We sell tools to cyclists who repair their bicycles at the roadside, and we need a pocket multi-tool with a chain breaker.
A small metal-parts shop will make it, 100,000 a year.

1. Eleven functions: hex keys of 2, 2.5, 3, 4, 5, 6 and 8 mm, a slotted driver for 0.8 mm blade slots, a No. 2 cross driver, a T25 driver and the chain breaker.
2. Packed size at most 85 x 46 x 26 mm, and mass at most 180 g, with everything in one pack.
3. Without lasting bend, it must give 12 N m on the 5 mm key, 20 N m on 6 and 8 mm, 4 N m on T25, 0.8 N m on 2 mm and 0.5 N m on the slotted driver.
4. Hex tips never over nominal size, and at most 0.06 mm under.
5. Each key and driver must work at a right angle to the grip, for torque, and straight out, for reach. Each should come to hand without moving another.
6. Tools must stay where the rider sets them and must not work loose on rough roads. The owner must be able to take up wear with common workshop keys.
7. The breaker must take ISO 9633 chain: 12.7 mm pitch, 7.75 mm rollers, 3.6 mm rivets, 2.2 to 2.4 mm between inner plates, 5.2 to 7.3 mm wide overall. A tight rivet needs 2.5 kN. The rider's hand should give no more than 60 N.
8. The breaker must also ease a stiff link, at up to 1 kN.
9. It lives in a damp bag and is used in rain, sweat and road grit.
10. Two limits of the shop: hexagon wire is stocked only in 0.1 mm steps, and the bending machine takes plain, threaded or cross-drilled wire, but ends that are milled, turned or ground must be shaped after bending.

**Design reasoning**

**What the brief asks of the structure**

The hardest loads are 20 N m on the 6 mm key and 2.5 kN on a chain rivet. The tightest limit is the 46 mm width, because ten tools have to fold into it.

**Design decisions**

1. **Two pivots between two plates.** The tools fold into a frame that is also the handle.
   - On one pivot, the ten eyes alone take 40.3 mm. With 9 mm of plates and 3.4 mm of projecting heads that makes 52.7 mm, over the limit.
   - Two pivots 55 mm apart need 33.25 mm between the plates, or 45.65 mm overall.
   - The chain screw and the 6 mm key go on the left pivot, where two 4.25 mm spacers fill up the stack. The other eight go on the right.
   - With the 4 mm key on the left the pack would be only 41.4 mm wide, but that key would lie inside and come out only after the T25 and the 5 mm key.

2. **The 8 mm size is an adapter on the 6 mm key.** A separate 8 mm key with a washer would take 8.3 mm on the left pivot. It could replace the two wide spacers there, but folded beside the 6 mm key it would run into the lever, and the pack would weigh about 181 g. The adapter's hexagon is 7.96 mm across flats, over a 6.05 mm socket 16 mm deep. A wire ring clicks into a notch round the key's corners. The key is cranked, so its shank runs 2.5 mm above the pivot instead of 6.05 mm, which keeps the 9.6 mm adapter low in the pack.

3. **Keys curled from hexagon wire.** One wire forms both shank and eye, with no joint to carry the torque.
   - Wire of nominal size would be oversize once plated. The next stock step is 0.1 mm under, and 0.03 mm of nickel per face brings it to 0.04 mm under.
   - Shank torsion is 12,000 / (0.189 x 4.9³) = 540 MPa in the 5 mm key and 515 MPa in the 6 mm key. Steel 42CrMo4 at 52 HRC yields at about 850 MPa in shear.
   - If the eye carried all the torque as bending, it would see 850 to 890 MPa, against about 1,500 MPa.

4. **A sleeve thick enough for the 6 mm key.** That key's eye sits 22.9 mm from one plate of the 33.25 mm span. If the sleeve alone took the couple, it would bend under 20 x 22.9 / 33.25 = 13.8 N m. At 5.9 mm diameter that is 685 MPa, against 940 MPa for class 10.9. A 5 mm sleeve would see 1,120 MPa. Hardened spacers bear on two ground lands of this eye.

5. **Friction holds the tools.** Each sleeve ends 1 mm short of the screw's head, so the heads clamp the stack and not the sleeve. A wave washer in each stack keeps the pressure up as the faces wear; about 300 N is estimated. Shim rings of 0.3 mm part the tools. Thread locker holds the screws, and both heads take a 3 mm hex key.

6. **Aluminium plates.** Forged 6061-T6 plates weigh about 8 g each. In steel they would add some 32 g to the 169 g tool and break the 180 g limit. The 8.5 mm waist bares the folded shanks to a finger.

7. **The breaker runs on a folding screw.** The frame turns the M5 screw while the other hand holds the body.
   - With friction of 0.15, 2.5 kN needs about 1.3 N m at the thread and 0.35 N m under the pin's end.
   - Held by its own arm, 20 mm from the screw, the body would need 82 N. A folding lever lets the hand hold at 50 mm, which takes 33 N.

8. **A chain slot meant for both chain extremes.** The locating rib is 1.2 mm thick and centred 3.1 mm from the anvil. A 5.2 mm chain can shift just far enough to reach the anvil, and a 7.3 mm chain still fits between. A second rib, 2.1 mm thick, backs the inner link when a stiff joint is eased. The body's spine is 3.75 x 11 mm. The offset rivet load puts about 650 MPa in it (15.3 N m / 25.8 mm³, plus 61 MPa direct), so the body is hardened.

9. **The lever locks itself away.** Its hook lies a quarter turn round two spacers on the left pivot and cannot swing out until the body is turned. It clears them wherever the thread stows the body, within 0.4 mm. A urethane plug on the thread keeps the body from turning.

**Making, at 100,000 a year**

- Side plates: drop forged with 3 degrees of draft, holes and recesses machined in one set-up, tumbled, black anodised.
- Sleeves and screws: cold headed in 23MnB4, hardened and chrome plated. The sleeve is drilled and tapped; the screw's thread is rolled.
- Keys: curled soft, hardened, tips ground, nickel plated. The 6 mm key's lands and notch are ground too.
- Drivers: one 4.5 mm round wire, curled first, then milled at the tip (the cross tip is turned to a point before), hardened and plated.
- Chain screw: thread rolled, eye curled, pin turned, hardened and plated.
- Breaker body: metal injection moulded, since slot, ribs and arm come out of one tool. The arm is cored to thin its walls. Holes are drilled and tapped afterwards.
- Lever: bent from 4 mm rod, spoon and lip milled, spring tempered and plated.
- Spacers and adapter: cold formed, hardened and plated; the adapter's ring groove is turned.
- Retaining ring: coiled from stainless spring wire.
- Bought: ten shim rings, two wave washers, the lever's spring pin, an M4 x 3 set screw and urethane cord.

**Assembly**

1. Put the ring in the adapter, then push the adapter on the 6 mm key.
2. Run the greased chain screw into the body. Add the plug, then its set screw with thread locker.
3. Lay down the far plate with both sleeves standing in it.
4. Stack tools, washers and spacers from the far side to the near side.
5. Add the near plate and the screws with thread locker. Tighten until each tool stays put but moves under a finger.
6. Lay the lever in its slot and drive in the pin. It goes last because its hook wraps the finished stack.

**Check against the brief**

1. Eleven functions: met, with six keys, an adapter, three drivers and a breaker.
2. Size and mass: 74 x 45.65 x 23 mm and about 169 g as drawn: to be checked, since that leaves 0.35 mm for the tolerances of the whole stack, and the mass is an estimate.
3. Torque: the keys, drivers and sleeves hold by the sums. The T25's 3.16 mm core sees 645 MPa, the 2 mm key 617 MPa and the slotted blade 600 MPa. The adapter's thin walls, the plates and their clamped joints at 20 N m, and the thin washers beside the 5 mm key, are to be tested.
4. Hex sizes: not shown. The six keys come to 0.04 mm under, but only with the nickel on. Bare wire, as drawn, is 0.1 mm under. Wire and plating tolerances must be set to keep every tip between nominal and 0.06 mm under.
5. Angles: met, since every key and driver swings more than 280 degrees. Access is missed for the 6 mm key, whose adapter must be pulled off first. A separate 8 mm key, which the model doesn't have, would need another place for the lever and a lighter pack, so the buyer is asked whether pulling off the adapter to reach the 6 mm key is acceptable.
6. Holding: to be tested. The washers are not keyed to the sleeve, so a neighbour may come along and need folding back. If tests show it, the washers must be keyed. The 4 mm key has no stop: folded too far, it passes the breaker's nose with less than 0.1 mm to spare, and may rub on it, so the nose must be cut back. Taking up wear: met, with 3 mm keys from the workshop, the 1 mm gap and fresh thread locker.
7. Chain sizes: not shown. A 5.2 mm chain only just reaches the anvil (2.6 + 0.5 = 3.1 mm) and a 7.3 mm one has 0.05 mm to spare, so the moulding's tolerances must be worked out. Strength at 2.5 kN: to be tested, with about 650 MPa in the body's spine. Hand force: met, 33 N, or 42 N if friction rises to 0.2.
8. Stiff link at 1 kN: to be tested. The rib's horns are estimated at 530 to 730 MPa, and this rib must not be used to drive rivets out; a mark on the body must say so.
9. Weather: to be tested. All steel is plated or stainless. Hardened parts must be baked after plating, against hydrogen embrittlement.
10. Shop limits: met, with hexagon wire 0.1 mm under size and ends shaped after bending.

Two more points stay open. Play in the M5 thread lets the unloaded push pin stray by an estimated 0.2 to 0.3 mm, so the rider must line it up with the rivet; a closer thread fit must be tried. And the adapter is a loose piece whenever the 6 mm key is in use, which the buyer must also judge.

design.py (build123d, millimetres) builds the pieces and their assembly, and ends with product, the parts list, where each made piece names the folder of its shop programs. Its other words: bodies: what moves as one, the first standing still; joins: how the copies of a body hold; joints: a tree, each at 0 in the pose drawn; after: joints that move first; holds_by: the pair that keeps a setting, or hand, or load; flexible: thin and springy; stops: copies that meet at the end of a range; order: each copy with the way it comes from, and how far; show: about six seconds of the product at work; stands: false if it is held, hung or bolted down; comes_out: pulls right out; in_place: wound, tied or threaded where it sits; yearly: how many are made in a year; spec: the ratings, loads, sizes and flows of such a product.

FILE: design.py
"""Folding bicycle multi-tool: ten keys and drivers and a chain breaker on two friction pivots."""
from math import cos, radians, sin, sqrt, tan

from build123d import *


# Frame
PIVOTS = 55  # centre to centre
ROOM = 33.25  # between the plates
PLATE_R, WAIST, PLATE_T = 8, 8.5, 4.5
PLATE_PARTING, PLATE_DRAFT = 1.2, 3  # the forging's parting line, from the inner face
PLATE_ROUND, PLATE_BACK_ROUND = 2, 0.8
RECESS_D, RECESS_DEPTH = 10.5, 1
PIVOT_HOLE = 6
LEAN, HEIGHT = 3, 10.3

# Pivots: a headed sleeve from the far side, and a screw with thread lock from the near side
HEAD_D, HEAD_H, HEAD_RIM, DOME_R = 9.5, 2.7, 0.9, 6.5
SOCKET_AF, SOCKET_DEPTH, SOCKET_CONE = 3.05, 2, 0.4  # for a 3 mm key of ISO 2936
SLEEVE_D, TAKE_UP = 5.9, 1  # the sleeve ends short of the screw's head, so the stack is clamped
SLEEVE_L = ROOM + 2 * (PLATE_T - RECESS_DEPTH) - TAKE_UP
SCREW_D, SCREW_PITCH, SCREW_L = 4, 0.7, 8  # M4
TAP_DEPTH, DRILL_DEPTH = 9, 13
CHAMFER = 0.3  # ends and thread mouths
WASHER_D, WASHER_T = 12, 0.3  # DIN 988 shim rings
WAVE_BORE, WAVE_T = 6.4, 0.5  # DIN 137 wave washer, drawn flat: it keeps the stack pressed as the faces wear
SPACER_D, SPACER_T, SPACER_EDGE = 13, 3.3, 0.1  # hardened, to take the 6 mm key's torque from its eye
WIDE_SPACER_T = 4.25  # two of these fill up the left stack

# Keys and drivers; lengths are from the pivot
EYE_PLAY, CURL = 0.1, 275
HEX_KEYS = {2: 35, 2.5: 38, 3: 42, 4: 36, 5: 44, 6: 29}  # ISO 2936 size: length
KEY_UNDER, KEY_NICKEL = 0.1, 0.03  # the next stock wire under each size, plated up to 0.04 under it
KEY_CHAMFER = 0.08  # x the size
CRANK = 45  # brings the 6 mm key's shank toward the pivot
EYE_W, LAND_TO = 6, 8  # that key is curled across its flats, and the corners of its eye are ground to two lands
DRIVER_D, SLOTTED_L, T25_L, CROSS_L = 4.5, 57, 58, 48
BLADE_T, BLADE_L = 0.8, 16  # for the slots of ISO 2380's 0.8 blade
LOBES_D, LOBE_R, FLUTE_R, LOBES_L = 4.43, 0.42, 0.8, 5  # ISO 10664, T25
POINT_D, POINT_ANGLE, WING_T, ROOT_R = 2.3, 26.5, 0.6, 0.8  # ISO 8764, PH2
ROOT_SLOPES = [(4, 5.75), (1.4, 40)]  # length and angle of its flutes, then of their run-out

# 8 mm adapter (ISO 2936) and its retaining ring
ADAPTER_D, ADAPTER_ROUND, ADAPTER_L, ADAPTER_AF, ADAPTER_LEAD = 9.6, 11, 19, 7.96, 1  # its hexagon is still under 8 when plated
ADAPTER_SOCKET, ADAPTER_DEPTH = 6.05, 16  # the 6 mm key bottoms in it
GROOVE_AT, GROOVE_W, GROOVE_D = 3, 0.7, 8.2
RING_WIRE, RING_R, RING_ANGLE = 0.5, 3.35, 300  # drawn free: the key spreads it
NOTCH_D, NOTCH_W = 6.3, 0.8  # round the key's corners, for the ring to click into

# Chain screw; lengths are from the pivot
CHAIN_WIRE, THREAD_D, THREAD_PITCH = 4.5, 5, 0.8
THREAD_FROM, THREAD_TO, PIN_FROM, PIN_TO, PIN_D = 12.5, 34.5, 36, 43, 2.8

# Breaker body, for ISO 9633 chain: x along the screw from the boss's end, y toward the arm
BODY_AT = 14  # from the pivot
BODY_L, BODY_H, BODY_DRAFT, BODY_ROUND, CORNER_R = 28.5, 11, 1, 0.4, 1.2
NOSE, FLOOR, BACK = -4.75, 4.25, 8
BOSS_L, BOSS_ROUND = 10, 4.5
RIBS = {15.2: 2.1, 21.3: 1.2}  # place: thickness at the root; the first backs a stiff link, the second only locates the chain
RIB_TIP, RIB_NOSE = 0.7, 0.4  # past the axis; radius x the thickness
ROLLER_R = 3.9  # takes a 7.75 mm roller
ANVIL_AT, ANVIL_ROUND, FLOOR_ROUND = 24.4, 0.9, 0.3  # 8-speed plates pass the second rib, and 12-speed ones still reach the anvil
EXIT_R, EXIT_FLARE = 2.1, 17  # passes a 3.6 mm rivet
ARM_W, ARM_TIP, ARM_KNEE, ARM_RISE, KNEE_R = 9, 23, 7, 9, 10
HINGE_X, HINGE_Y, HINGE_Z, HINGE_D, HINGE_SINK = 22.7, 20.25, 3.4, 2, 3.4
ARM_TOP = BODY_H / 2 + (HINGE_Y - ARM_KNEE) * tan(radians(ARM_RISE))  # at the hinge
SLOT_W, SLOT_ROOM = 4.2, 3.3  # room round the hinge pin for the lever's tail
POCKET_W, POCKET_L, POCKET_Y, POCKET_DEPTH = 3.8, 7.5, 10.7, 8  # cores the arm from below

# Drag in the back of the boss: a set screw squeezes a urethane plug on the thread, so that body and lever stay as they are turned
DRAG_X, DRAG_TAP, DRAG_L, DRAG_AF, DRAG_SOCKET = BOSS_L / 2, 4.5, 3, 2, 1.5  # ISO 4026, M4
PLUG_D, PLUG_L = 3, 3.3  # drawn free, 0.8 into the thread

# Holding lever and its spring pin
LEVER_D, LEVER_CHAMFER = 4, 0.4
LEVER_TAIL, LEVER_HOLE = 2.5, 2.1
LEVER_L = BODY_AT + HINGE_X + THREAD_PITCH / 2  # hinge to hook: it clears the stack wherever the thread stows the body
HOOK_R = 8.6  # a quarter turn round the stack, which keeps the stowed lever from swinging
SPOON_T, SPOON_R = 1.6, 16  # the hook thins to a spoon
LIP_T, LIP_R = 1.5, 1.5  # which ends in a lip, turned outward
SPRING_PIN_L, SPRING_PIN_WALL, SPRING_PIN_SLIT, SPRING_PIN_DROP = 8, 0.4, 0.3, 0.5

W, S, WIDE, WAVE = "Washer", "Spacer", "Wide spacer", "Wave washer"
STACKS = {
    -PIVOTS / 2: [WIDE, S, "Chain screw", W, WIDE, S, "Hex key 6", S, S, WAVE],
    PIVOTS / 2: [WAVE, W, "Hex key 4", W, "Slotted driver", W, "T25 driver", W, "Hex key 5", W, "Hex key 3", W, "Hex key 2", W, "Hex key 2.5", W, "Cross driver", W],
}
THICK = {W: WASHER_T, S: SPACER_T, WIDE: WIDE_SPACER_T, "Chain screw": CHAIN_WIRE, "Slotted driver": DRIVER_D, "T25 driver": DRIVER_D, "Cross driver": DRIVER_D}
THICK |= {f"Hex key {size}": size - KEY_UNDER + 2 * KEY_NICKEL for size in HEX_KEYS} | {"Hex key 6": EYE_W}
FOLDED = {  # each shank's direction, from +x toward +z; the small keys' tips lie level with the drivers, where a nail gets under them
    "Chain screw": -0.5, "Hex key 6": 6, "Hex key 4": 184.5, "Slotted driver": 183.5, "T25 driver": 184.3,
    "Hex key 5": 183, "Hex key 3": 185, "Hex key 2": 188, "Hex key 2.5": 186.5, "Cross driver": 184,
}


def corners(across_flats):
    return across_flats / cos(radians(30))


def eye_radius(depth):
    """Centre line of a wire of that depth, curled round the pivot."""
    return (PIVOT_HOLE + EYE_PLAY + depth) / 2


def key_path(size):
    """A hex key's eye radius, its shank's height over the pivot, and where the shank starts."""
    if size < 6:
        return eye_radius(corners(size)), eye_radius(corners(size)), 0
    r = eye_radius(size)
    return r, r * (2 * cos(radians(CRANK)) - 1), 2 * r * sin(radians(CRANK))


def tip_plane(length, height):
    """Square to a shank at its tip; z points back along the shank."""
    return Plane((length, 0, height), x_dir=(0, 0, 1), z_dir=(-1, 0, 0))


def make_side_plate(machined=True):
    """Inner face on z = 0."""
    waist_r = ((PIVOTS / 2) ** 2 + (WAIST / 2) ** 2 - PLATE_R**2) / (2 * PLATE_R - WAIST)
    share = PLATE_R / (PLATE_R + waist_r)
    x, y = PIVOTS / 2 * (1 - share), (WAIST / 2 + waist_r) * share
    with BuildPart() as plate:
        with BuildSketch(parting := Plane.XY.offset(PLATE_PARTING)):
            Rectangle(2 * x, 2 * y)
            with GridLocations(PIVOTS, 0, 2, 1):
                Circle(PLATE_R)
            with GridLocations(0, WAIST + 2 * waist_r, 1, 2):
                Circle(waist_r, mode=Mode.SUBTRACT)
        extrude(amount=PLATE_T - PLATE_PARTING, taper=PLATE_DRAFT)
        mirror(about=parting)
        split(bisect_by=Plane.XY)
        fillet(plate.edges().group_by(Axis.Z)[-1], PLATE_ROUND)
        fillet(plate.edges().group_by(Axis.Z)[0], PLATE_BACK_ROUND)
        if machined:
            with Locations(*[(x, 0, PLATE_T) for x in STACKS]):
                CounterBoreHole(PIVOT_HOLE / 2, RECESS_D / 2, RECESS_DEPTH)
    return plate.part


def head_profile():
    """The button head in r and z, from its axis to its rim: socket floor, pilot of the socket, crown."""
    floor, pilot = HEAD_H - SOCKET_DEPTH, SOCKET_AF / 2 - 0.1
    return [(0, floor - SOCKET_CONE), (pilot, floor), (pilot, HEAD_H), (corners(SOCKET_AF) / 2 + 0.1, HEAD_H)]


def make_headed(shank):
    """A button head with a hex socket, bearing on z = 0, over a shank given as (r, z) from the head down."""
    with BuildPart() as part:
        with BuildSketch(Plane.XZ):
            with BuildLine():
                outline = Polyline((HEAD_D / 2, HEAD_RIM), (HEAD_D / 2, 0), *shank, *head_profile())
                RadiusArc(outline @ 1, outline @ 0, DOME_R)
            make_face()
        revolve()
        with BuildSketch(Plane.XY.offset(HEAD_H)):
            RegularPolygon(SOCKET_AF / 2, 6, major_radius=False)
        extrude(amount=-SOCKET_DEPTH, mode=Mode.SUBTRACT)
    return part.part


def make_pivot_sleeve():
    r, thread, drill, end = SLEEVE_D / 2, SCREW_D / 2, (SCREW_D - SCREW_PITCH) / 2, -SLEEVE_L
    hole = [(thread + CHAMFER, end), (thread, end + CHAMFER), (thread, end + TAP_DEPTH), (drill, end + TAP_DEPTH),
            (drill, end + DRILL_DEPTH - drill * tan(radians(31))), (0, end + DRILL_DEPTH)]
    return make_headed([(r, 0), (r, end + CHAMFER), (r - CHAMFER, end), *hole])


def screw_neck():
    """Under the screw's head, a cone down to the blank that the thread is rolled on."""
    blank = (SCREW_D - 0.65 * SCREW_PITCH) / 2
    return [(blank + CHAMFER, 0), (blank, -SCREW_PITCH)]


def make_pivot_screw():
    return make_headed([*screw_neck(), (SCREW_D / 2, -SCREW_PITCH), (SCREW_D / 2, -SCREW_L), (0, -SCREW_L)])


def make_ring(outside, bore, thickness):
    with BuildPart() as ring:
        with BuildSketch():
            Circle(outside / 2)
            Circle(bore / 2, mode=Mode.SUBTRACT)
        extrude(amount=thickness)
    return ring.part


def make_spacer(thickness=SPACER_T):
    with BuildPart() as spacer:
        add(make_ring(SPACER_D, PIVOT_HOLE + EYE_PLAY, thickness))
        chamfer(spacer.edges().filter_by(GeomType.CIRCLE).group_by(SortBy.RADIUS)[-1], SPACER_EDGE)
    return spacer.part


def ground_profiles(size):
    """In r and x: the chamfer of a key's tip, and on the 6 mm key the notch for the adapter's ring."""
    length, rim, face = HEX_KEYS[size], corners(size) / 2, size / 2 - KEY_CHAMFER * size
    tip = [(rim, length - rim + face), (face, length)]
    at, floor, flank = length - ADAPTER_DEPTH + GROOVE_AT, NOTCH_D / 2, (NOTCH_W - NOTCH_D) / 2 + rim
    notch = [(rim, at - flank), (floor, at - NOTCH_W / 2), (floor, at + NOTCH_W / 2), (rim, at + flank)]
    return [tip, notch] if size == 6 else [tip]


def make_hex_key(size):
    """Like all tools: the pivot is the y axis, and the shank runs above it toward +x."""
    r, height, start = key_path(size)
    crank, length = CRANK if start else 0, HEX_KEYS[size]
    with BuildPart() as key:
        with BuildLine(Plane.XZ):
            Line((length, height), (start, height))
            if crank:
                CenterArc((start, height + r), r, -90, -crank)
            CenterArc((0, 0), r, 90 - crank, CURL)
        with BuildSketch(tip_plane(length, height)):
            RegularPolygon((size - KEY_UNDER) / 2, 6, major_radius=False, rotation=30 if crank else 0)
        sweep()
        with BuildSketch(Plane.XZ.shift_origin((0, 0, height))):
            for profile in ground_profiles(size):
                Polygon(*[(x, rim) for rim, x in profile], (profile[-1][1], size), align=None)
        revolve(axis=Axis((0, 0, height), (1, 0, 0)), mode=Mode.SUBTRACT)
        if crank:
            with Locations((LAND_TO, EYE_W, 0), (LAND_TO, -EYE_W, 0)):
                Box(length, EYE_W, length, align=(Align.MAX, Align.CENTER, Align.CENTER), mode=Mode.SUBTRACT)
    return key.part


def make_curled_wire(d, length):
    r = eye_radius(d)
    with BuildPart() as wire:
        with BuildLine(Plane.XZ):
            Line((length, r), (0, r))
            CenterArc((0, 0), r, 90, CURL)
        with BuildSketch(tip_plane(length, r)):
            Circle(d / 2)
        sweep()
    return wire.part


def make_slotted_driver():
    with BuildPart() as driver:
        add(make_curled_wire(DRIVER_D, SLOTTED_L))
        with BuildSketch(Plane.XZ.shift_origin((SLOTTED_L, 0, eye_radius(DRIVER_D)))):
            Polygon((0, BLADE_T / 2), (0, DRIVER_D), (-BLADE_L, DRIVER_D), (-BLADE_L, DRIVER_D / 2), align=None)
            mirror(about=Plane.XZ)
        extrude(amount=DRIVER_D, both=True, mode=Mode.SUBTRACT)
    return driver.part


def t25_centres():
    """Centres of the twelve arcs of the star, lobe and flute in turn."""
    lobe = LOBES_D / 2 - LOBE_R
    flute = lobe * cos(radians(30)) + sqrt((LOBE_R + FLUTE_R) ** 2 - (lobe / 2) ** 2)
    return [Vector(flute if k % 2 else lobe, 0).rotate(Axis.Z, 30 * k) for k in range(12)]


def make_t25_driver():
    centres = t25_centres()
    with BuildPart() as driver:
        add(make_curled_wire(DRIVER_D, T25_L))
        with BuildSketch(tip_plane(T25_L, eye_radius(DRIVER_D))):
            Circle(DRIVER_D)
            Polygon(*centres, align=None, mode=Mode.SUBTRACT)
            with Locations(centres[::2]):
                Circle(LOBE_R, mode=Mode.SUBTRACT)
            with Locations(centres[1::2]):
                Circle(FLUTE_R)
        extrude(amount=LOBES_L, mode=Mode.SUBTRACT)
    return driver.part


def flute_corners():
    """The cross tip's flutes as (depth, half a wing's thickness): at the tip, where the run-out starts, and where it ends."""
    rows = [(0, WING_T / 2)]
    for length, angle in ROOT_SLOPES:
        rows.append((rows[-1][0] + length, rows[-1][1] + length * tan(radians(angle)) / sqrt(2)))
    return rows


def make_cross_driver():
    r, rise = eye_radius(DRIVER_D), DRIVER_D * tan(radians(POINT_ANGLE))
    shank = Axis((0, 0, r), (1, 0, 0))
    with BuildPart() as flute:
        for depth, half in flute_corners():
            with BuildSketch(tip_plane(CROSS_L - depth, r)), Locations((half, half)):
                RectangleRounded(DRIVER_D, DRIVER_D, ROOT_R, align=Align.MIN)
        loft(ruled=True)
    with BuildPart() as driver:
        add(make_curled_wire(DRIVER_D, CROSS_L))
        with BuildSketch(Plane.XZ):
            with Locations((CROSS_L, r + POINT_D / 2)):
                Polygon((0, 0), (0, rise), (-DRIVER_D, rise), align=None)
        revolve(axis=shank, mode=Mode.SUBTRACT)
        add([flute.part.rotate(shank, 90 * k) for k in range(4)], mode=Mode.SUBTRACT)
    return driver.part


def make_chain_screw():
    r = eye_radius(CHAIN_WIRE)
    with BuildPart() as screw:
        add(make_curled_wire(CHAIN_WIRE, THREAD_FROM))
        with BuildSketch(Plane.XY.offset(r)):
            Polygon((THREAD_FROM, 0), (PIN_TO, 0), (PIN_TO, PIN_D / 2), (PIN_FROM, PIN_D / 2), (THREAD_TO, THREAD_D / 2),
                    (THREAD_FROM, THREAD_D / 2), align=None)
        revolve(axis=Axis((0, 0, r), (1, 0, 0)))
    return screw.part


def adapter_profile():
    r = ADAPTER_D / 2
    return [(0, 0), (r - CHAMFER, 0), (r, CHAMFER), (r, ADAPTER_L - ADAPTER_LEAD), (r - ADAPTER_LEAD, ADAPTER_L), (0, ADAPTER_L)]


def make_adapter(grooved=True):
    """Mouth on z = 0."""
    with BuildPart() as adapter:
        with BuildSketch(Plane.XZ):
            Polygon(*adapter_profile(), align=None)
        revolve()
        with BuildSketch(Plane.XY.offset(ADAPTER_ROUND)):
            Circle(ADAPTER_D)
            RegularPolygon(ADAPTER_AF / 2, 6, major_radius=False, mode=Mode.SUBTRACT)
        extrude(amount=ADAPTER_L, mode=Mode.SUBTRACT)
        with BuildSketch():
            RegularPolygon(ADAPTER_SOCKET / 2, 6, major_radius=False)
        extrude(amount=ADAPTER_DEPTH, mode=Mode.SUBTRACT)
        if grooved:
            with Locations((0, 0, GROOVE_AT)):
                Cylinder(GROOVE_D / 2, GROOVE_W, mode=Mode.SUBTRACT)
    return adapter.part


def make_retaining_ring():
    with BuildPart() as ring:
        with BuildSketch(Plane.XZ):
            with Locations((RING_R, 0)):
                Circle(RING_WIRE / 2)
        revolve(revolution_arc=RING_ANGLE)
    return ring.part


def sharp_edges(part):
    """The edges of a part where its faces meet squarely, inside corners left out."""
    def outside(edge):
        a, b = (face.normal_at(edge @ 0.5) for face in part.faces() if edge in face.edges())
        return a.dot(b) < 0.5 and not part.is_inside(edge @ 0.5 + (a - b) * 0.05)
    return part.edges().filter_by(outside)


def make_breaker_body(machined=True):
    half, lean = BODY_H / 2, BODY_H * tan(radians(BODY_DRAFT))
    arm_x, arm_up = BODY_L - ARM_W, (ARM_TIP - ARM_KNEE) * tan(radians(ARM_RISE))
    with BuildPart() as body:
        # Block and rising arm, drafted up and down from the screw's axis
        with BuildSketch() as plan:
            Polygon((-1, -BODY_H), (BODY_L, -BODY_H), (BODY_L, ARM_TIP), (arm_x, ARM_TIP), (arm_x, BACK), (-1, BACK), align=None)
            fillet(plan.vertices().filter_by(lambda v: v.X > 0 and v.Y > 0), CORNER_R)
        extrude(amount=BODY_H, taper=BODY_DRAFT)
        mirror(about=Plane.XY)
        with BuildSketch(Plane.YZ) as side:
            Polygon((NOSE, -half), (ARM_KNEE, -half), (ARM_TIP, arm_up - half), (ARM_TIP, arm_up + half), (ARM_KNEE, half), (NOSE, half), align=None)
            fillet(side.vertices().group_by(Axis.X)[1], KNEE_R)
        extrude(amount=BODY_L + 1, mode=Mode.INTERSECT)
        # Chain slot between boss and anvil; each rib is notched to two horns, which enter the chain on both sides of a roller
        with BuildSketch() as slot:
            Polygon((BOSS_L - lean, FLOOR - BODY_H), (ANVIL_AT + lean, FLOOR - BODY_H), (ANVIL_AT, FLOOR), (BOSS_L, FLOOR), align=None)
            for x, thickness in RIBS.items():
                with Locations((x, FLOOR)):
                    Trapezoid(thickness, FLOOR + RIB_TIP, 90 - BODY_DRAFT, rotation=180, align=(Align.CENTER, Align.MIN), mode=Mode.SUBTRACT)
            roots = slot.vertices().group_by(Axis.Y)[-1].sort_by(Axis.X)
            fillet(roots[0], CORNER_R)
            fillet(roots[1:], FLOOR_ROUND)
            for x, thickness in RIBS.items():
                fillet(slot.vertices().sort_by_distance((x, -RIB_TIP))[:2], RIB_NOSE * thickness)
        extrude(amount=BODY_H, both=True, mode=Mode.SUBTRACT)
        with BuildSketch(Plane.YZ.offset(BOSS_L + CORNER_R)):
            SlotCenterPoint((-RIB_TIP, 0), (0, 0), 2 * ROLLER_R)
        extrude(amount=ANVIL_AT - BOSS_L - 2 * CORNER_R, mode=Mode.SUBTRACT)
        # The anvil's flared exit groove
        with BuildSketch(Plane.YZ.offset(ANVIL_AT - 1)):
            apex = EXIT_R / sin(radians(EXIT_FLARE))
            mouth = (apex + half) * tan(radians(EXIT_FLARE))
            vee = Polygon((apex, 0), (-half, mouth), (-half, -mouth), align=None)
            fillet(vee.vertices().sort_by(Axis.X)[-1], EXIT_R)
        extrude(amount=BODY_L, mode=Mode.SUBTRACT)
        # The lever's slot between two lugs
        with BuildSketch(Plane.XY.offset(HINGE_Z)):
            with Locations((HINGE_X + SLOT_ROOM, HINGE_Y - SLOT_ROOM)):
                Rectangle(ARM_W, ARM_W, align=(Align.MAX, Align.MIN))
        extrude(amount=SLOT_W / 2, both=True, mode=Mode.SUBTRACT)
        # Rounded noses and edges
        noses = body.edges().filter_by(Axis.X).group_by(Axis.Y)[0].sort_by(Axis.X)
        fillet(noses[:2], BOSS_ROUND)
        fillet(noses[2:], ANVIL_ROUND)
        fillet(sharp_edges(body.part), BODY_ROUND)
        # Core pocket, the moulded spot for the hinge hole, then that hole and the two threads
        with BuildSketch(Plane.XY.offset(-half)):
            with Locations((BODY_L - ARM_W / 2, POCKET_Y)):
                RectangleRounded(POCKET_W, POCKET_L, CORNER_R)
        extrude(amount=POCKET_DEPTH, taper=BODY_DRAFT, mode=Mode.SUBTRACT)
        with Locations((HINGE_X, HINGE_Y, ARM_TOP)):
            Cone(0, HINGE_SINK, HINGE_SINK, mode=Mode.SUBTRACT)
            if machined:
                Hole(HINGE_D / 2)
        if machined:
            with Locations(Plane((DRAG_X, BACK, 0), z_dir=(0, 1, 0))):
                CounterBoreHole((SCREW_D - SCREW_PITCH) / 2, SCREW_D / 2, DRAG_TAP, BACK)
            with Locations(-Plane.YZ):
                CounterSinkHole(THREAD_D / 2, THREAD_D / 2 + CHAMFER, BOSS_L + 1, 90)
    return body.part


def make_drag_screw():
    with BuildPart() as screw:
        Cylinder(SCREW_D / 2, DRAG_L, align=(Align.CENTER, Align.CENTER, Align.MAX))
        with BuildSketch():
            RegularPolygon(DRAG_AF / 2, 6, major_radius=False)
        extrude(amount=-DRAG_SOCKET, mode=Mode.SUBTRACT)
    return screw.part


def make_drag_plug():
    with BuildPart() as plug:
        Cylinder(PLUG_D / 2, PLUG_L, align=(Align.CENTER, Align.CENTER, Align.MAX))
    return plug.part


def spoon_centres():
    """In the lever's x and z: the centres of the spoon's back and of the hollow above its lip."""
    back = Vector(-LEVER_L - HOOK_R + LEVER_D / 2 - SPOON_T + SPOON_R, -HOOK_R + LIP_R)
    return back, back - Vector(SPOON_R + LIP_R, 0)

def make_lever():
    """Hinged about z; the hook hangs down at -x."""
    back, hollow = spoon_centres()
    with BuildPart() as lever:
        with BuildLine(Plane.XZ):
            rod = Line((LEVER_TAIL, 0), (-LEVER_L, 0))
            hook = JernArc(rod @ 1, rod % 1, HOOK_R, 90)
            PolarLine(hook @ 1, LIP_T, -90)
        with BuildSketch(tip_plane(LEVER_TAIL, 0)):
            Circle(LEVER_D / 2)
        sweep()
        chamfer([end.edge() for end in lever.faces().filter_by(GeomType.PLANE)], LEVER_CHAMFER)
        Cylinder(LEVER_HOLE / 2, 2 * LEVER_D, mode=Mode.SUBTRACT)
        with BuildSketch(Plane.XZ):
            with Locations(hollow):
                Rectangle(HOOK_R, SPOON_R, align=Align.MIN)
                Rectangle(LEVER_D, 2 * SPOON_R, align=(Align.MAX, Align.CENTER))
                Circle(LIP_R)
            with Locations(back):
                Circle(SPOON_R, mode=Mode.SUBTRACT)
        extrude(amount=LEVER_D, both=True, mode=Mode.SUBTRACT)
    return lever.part


def make_lever_pin():
    """ISO 8752 spring pin, as fitted."""
    with BuildPart() as pin:
        with BuildSketch():
            Circle(HINGE_D / 2)
            Circle(HINGE_D / 2 - SPRING_PIN_WALL, mode=Mode.SUBTRACT)
            Rectangle(HINGE_D, SPRING_PIN_SLIT, align=(Align.MIN, Align.CENTER), mode=Mode.SUBTRACT)
        extrude(amount=SPRING_PIN_L / 2, both=True)
    return pin.part


# Where everything lies
FRAME = Pos(0, 0, HEIGHT) * Rot(0, LEAN, 0)
SEATS = {}  # copy: its place on its pivot
for x, stack in STACKS.items():
    y, THICK[WAVE] = -ROOM / 2, ROOM - sum(THICK[name] for name in stack if name != WAVE)
    for name in stack:
        count = sum(copy.startswith(name + "-") for copy in SEATS)
        SEATS[f"{name}-{count + 1}"] = FRAME * Pos(x, y + THICK[name] / 2, 0) * Rot(0, -FOLDED.get(name, 0), 0)
        y += THICK[name]
BODY = SEATS["Chain screw-1"] * Pos(BODY_AT, 0, eye_radius(CHAIN_WIRE))
HINGE = BODY * Pos(HINGE_X, HINGE_Y, HINGE_Z)
DRAG = BODY * Pos(DRAG_X, BACK, 0) * Rot(-90, 0, 0)
ADAPTER = SEATS["Hex key 6-1"] * Pos(HEX_KEYS[6] - ADAPTER_DEPTH, 0, key_path(6)[1]) * Rot(0, 90, 0) * Rot(0, 0, 30)
NEAR, FAR = (FRAME * Rot(90 * side, 0, 0) * Pos(0, 0, ROOM / 2) for side in (1, -1))
HEADS = [Pos(x, 0, PLATE_T - RECESS_DEPTH) for x in STACKS]

if __name__ == "__main__":
    plate, sleeve, screw = make_side_plate(), make_pivot_sleeve(), make_pivot_screw()
    washer, wave, spacer = make_ring(WASHER_D, PIVOT_HOLE, WASHER_T), make_ring(WASHER_D, WAVE_BORE, WAVE_T), make_spacer()
    wide_spacer = make_spacer(WIDE_SPACER_T)
    assembly = Compound(children=[
        NEAR * plate,  # Side plate-1
        FAR * plate,  # Side plate-2
        *[FAR * head * sleeve for head in HEADS],  # Pivot sleeve
        *[NEAR * head * Rot(0, 0, turn) * screw for head, turn in zip(HEADS, (0, 30))],  # Pivot screw
        *[seat * Rot(90, 0, 0) * Pos(0, 0, -WASHER_T / 2) * washer for copy, seat in SEATS.items() if copy.startswith(W)],  # Washer
        *[seat * Rot(90, 0, 0) * Pos(0, 0, -WAVE_T / 2) * wave for copy, seat in SEATS.items() if copy.startswith(WAVE)],  # Wave washer
        *[seat * Rot(90, 0, 0) * Pos(0, 0, -SPACER_T / 2) * spacer for copy, seat in SEATS.items() if copy.startswith(S)],  # Spacer
        *[seat * Rot(90, 0, 0) * Pos(0, 0, -WIDE_SPACER_T / 2) * wide_spacer for copy, seat in SEATS.items() if copy.startswith(WIDE)],  # Wide spacer
        SEATS["Hex key 2-1"] * make_hex_key(2),  # Hex key 2-1
        SEATS["Hex key 2.5-1"] * make_hex_key(2.5),  # Hex key 2.5-1
        SEATS["Hex key 3-1"] * make_hex_key(3),  # Hex key 3-1
        SEATS["Hex key 4-1"] * make_hex_key(4),  # Hex key 4-1
        SEATS["Hex key 5-1"] * make_hex_key(5),  # Hex key 5-1
        SEATS["Hex key 6-1"] * make_hex_key(6),  # Hex key 6-1
        ADAPTER * make_adapter(),  # Adapter-1
        ADAPTER * Pos(0, 0, GROOVE_AT) * make_retaining_ring(),  # Retaining ring-1
        SEATS["Slotted driver-1"] * make_slotted_driver(),  # Slotted driver-1
        SEATS["T25 driver-1"] * make_t25_driver(),  # T25 driver-1
        SEATS["Cross driver-1"] * make_cross_driver(),  # Cross driver-1
        SEATS["Chain screw-1"] * make_chain_screw(),  # Chain screw-1
        BODY * make_breaker_body(),  # Breaker body-1
        DRAG * make_drag_screw(),  # Drag screw-1
        DRAG * Pos(0, 0, -DRAG_L) * make_drag_plug(),  # Drag plug-1
        HINGE * make_lever(),  # Lever-1
        HINGE * Pos(0, 0, -SPRING_PIN_DROP) * make_lever_pin(),  # Lever pin-1
    ])

STEEL = "alloy steel 42CrMo4"
TOWARD, LEVER_OPEN = [0, -1, 0], 116
SWINGS = {  # from meeting a piece on one side to meeting one on the other; the 4 mm key passes them all
    "Slotted driver": [0, 289], "T25 driver": [0, 289], "Cross driver": [-16, 286], "Chain screw": [0, 181], "Hex key 6": [-13, 291],
    "Hex key 5": [0, 285], "Hex key 4": None, "Hex key 3": [-8, 291], "Hex key 2.5": [-13, 290], "Hex key 2": [-13, 291],
}


def swing(name, limits):
    """A tool's hinge, held by the ring that the wave washer presses on its eye."""
    copies = list(SEATS)
    return {"name": name, "type": "hinge", "on": "frame", "moves": name, "at": SEATS[f"{name}-1"].position, "axis": [0, -1, 0],
            **({"range": limits} if limits else {}), "after": {},
            "holds_by": [copies[copies.index(f"{name}-1") - 1], f"{name}-1"]}


product = {
    "name": "Folding bicycle multi-tool with chain breaker",
    "yearly": 100000,
    "pieces": {
        "Side plate": {"folder": "side_plate", "material": "aluminium 6061-T6", "finish": "black anodised"},
        "Pivot sleeve": {"folder": "pivot_sleeve", "material": "bolt steel 23MnB4", "finish": "chrome"},
        "Pivot screw": {"folder": "pivot_screw", "material": "bolt steel 23MnB4", "finish": "chrome"},
        **{name: {"folder": name.lower().replace(" ", "_").replace(".", "_"), "material": STEEL, "finish": "nickel"}
           for name in [*FOLDED, "Breaker body", "Lever", S, WIDE]},
        "Adapter": {"folder": "adapter", "material": STEEL, "finish": "chrome"},
        "Retaining ring": {"folder": "retaining_ring", "material": "stainless spring steel 301", "finish": "stainless steel", "flexible": True},
        W: {"bought": "DIN 988 shim ring 6x12x0.3, spring temper", "material": "stainless spring steel 301", "finish": "stainless steel"},
        WAVE: {"bought": "DIN137 M6", "material": "stainless spring steel 301", "finish": "stainless steel"},
        "Drag screw": {"bought": "ISO4026 M4x3", "material": "stainless steel 304", "finish": "stainless steel"},
        "Drag plug": {"bought": "polyurethane round cord 3 x 3.3, 95 Shore A", "material": "TPU", "finish": "black plastic"},
        "Lever pin": {"bought": "ISO 8752 spring pin 2x8", "material": "stainless steel 420", "finish": "stainless steel"},
    },
    "bodies": {
        "frame": [],
        **{name: [f"{name}-1"] for name in FOLDED},
        "Adapter": ["Adapter-1", "Retaining ring-1"],
        "Breaker body": ["Breaker body-1", "Drag screw-1", "Drag plug-1", "Lever pin-1"],
        "Lever": ["Lever-1"],
    },
    "joins": [
        ["Lever pin-1", "Breaker body-1", "press"],  # 2.3 across when free, and drawn as fitted
        ["Retaining ring-1", "Adapter-1", "snap"],
        # medium-strength thread locker, put on as each screw goes in
        ["Pivot screw-1", "Pivot sleeve-1", "glue"], ["Pivot screw-2", "Pivot sleeve-2", "glue"], ["Drag screw-1", "Breaker body-1", "glue"],
    ],
    "joints": [
        *[swing(name, limits) for name, limits in SWINGS.items()],
        {"name": "pull adapter", "type": "slide", "on": "Hex key 6", "moves": "Adapter", "at": ADAPTER.position, "axis": ADAPTER.z_axis.direction,
         "range": [0, ADAPTER_DEPTH + 3], "comes_out": True, "after": {"Hex key 6": 90}, "holds_by": ["Retaining ring-1", "Hex key 6-1"]},
        # the thread's run-out stops the body; its first 40 degrees lift the folded lever out of the frame, and whole turns need the lever open
        {"name": "feed", "type": "screw", "on": "Chain screw", "moves": "Breaker body", "at": BODY.position, "axis": BODY.x_axis.direction,
         "pitch": THREAD_PITCH, "range": [(end - BODY_AT) / THREAD_PITCH * 360 for end in (THREAD_FROM, THREAD_TO + 1)], "comes_out": True,
         "after": {"Chain screw": 90, "unfold lever": 90}, "holds_by": ["Drag plug-1", "Chain screw-1"]},
        {"name": "unfold lever", "type": "hinge", "on": "Breaker body", "moves": "Lever", "at": HINGE.position, "axis": -HINGE.z_axis.direction,
         "range": [-16, LEVER_OPEN], "after": {"Chain screw": 45, "feed": 40}, "holds_by": "hand"},
    ],
    "stops": [{"joint": "unfold lever", "at": LEVER_OPEN, "between": ["Lever-1", "Breaker body-1"]}],
    "order": [
        {"group": "6 mm key", "steps": [
            {"put": ["Adapter-1"]},
            {"put": ["Retaining ring-1"], "in_place": "opened"},  # squeezed in edgewise, then tilted into its groove
            {"put": ["Hex key 6-1"], "from": -ADAPTER.z_axis.direction, "travel": 20}]},
        {"group": "breaker", "steps": [
            {"put": ["Breaker body-1"]},
            {"put": ["Chain screw-1"], "from": -BODY.x_axis.direction, "travel": 32},  # screwed in
            {"put": ["Drag plug-1"], "from": DRAG.z_axis.direction, "travel": 8},
            {"put": ["Drag screw-1"], "from": DRAG.z_axis.direction, "travel": 5}]},
        {"put": ["Side plate-2"]},
        {"put": ["Pivot sleeve-1", "Pivot sleeve-2"], "from": [0, 1, 0], "travel": 45},
        *[{"put": [{"Hex key 6-1": "@6 mm key", "Chain screw-1": "@breaker"}.get(copy, copy)], "from": TOWARD, "travel": 45}
          for copy in sorted(SEATS, key=lambda copy: -SEATS[copy].position.Y)],
        {"put": ["Side plate-1"], "from": TOWARD, "travel": 10},
        {"put": ["Pivot screw-1", "Pivot screw-2"], "from": TOWARD, "travel": 12},
        {"put": ["Lever-1"], "path": [-8 * BODY.x_axis.direction, [0, 0, 20]]},
        {"put": ["Lever pin-1"], "from": HINGE.z_axis.direction, "travel": 12},
    ],
    "show": [
        {"move": {"Slotted driver": 230, "T25 driver": 210, "Hex key 5": 190, "Hex key 3": 170, "Hex key 2": 150, "Hex key 2.5": 130, "Cross driver": 110, "Hex key 4": 250}, "seconds": 1},
        {"move": {"Hex key 6": 140}, "seconds": 0.9},
        {"move": {"pull adapter": ADAPTER_DEPTH + 2}, "seconds": 0.4},
        {"move": {"pull adapter": 0}, "seconds": 0.3},
        {"move": {"Hex key 6": 0}, "seconds": 0.6},
        {"move": {name: 0 for name in SWINGS} | {"Chain screw": 45}, "seconds": 0.7},
        {"move": {"feed": 40}, "seconds": 0.2},
        {"move": {"unfold lever": 100, "Chain screw": 90}, "seconds": 0.5},
        {"move": {"feed": 1440}, "seconds": 1.2},
        {"move": {"feed": 360}, "seconds": 1},
    ],
    "stands": False,
    "spec": {
        "size": [74, 45.65, 23], "grams": 169, "use": "bicycle, outdoor",
        "loads": [  # a tight rivet on the anvil, and a stiff link on the first rib
            *[{"on": "Breaker body-1", "newtons": newtons, "way": BODY.x_axis.direction, "at": (BODY * Pos(x, 0, z)).position}
              for newtons, x, z in ((2500, ANVIL_AT, 0), (1000, min(RIBS), BODY_H / 2 - 1))],
            # 12 N m on the 5 mm key and 20 on the 6 mm key or its adapter, as side forces that put it on the eye and the frame
            *[{"on": f"Hex key {size}-1", "newtons": round(1000 * torque / HEX_KEYS[size]), "way": TOWARD,
               "at": (SEATS[f"Hex key {size}-1"] * Pos(HEX_KEYS[size], 0, key_path(size)[1])).position} for size, torque in ((5, 12), (6, 20))]],
    },
}
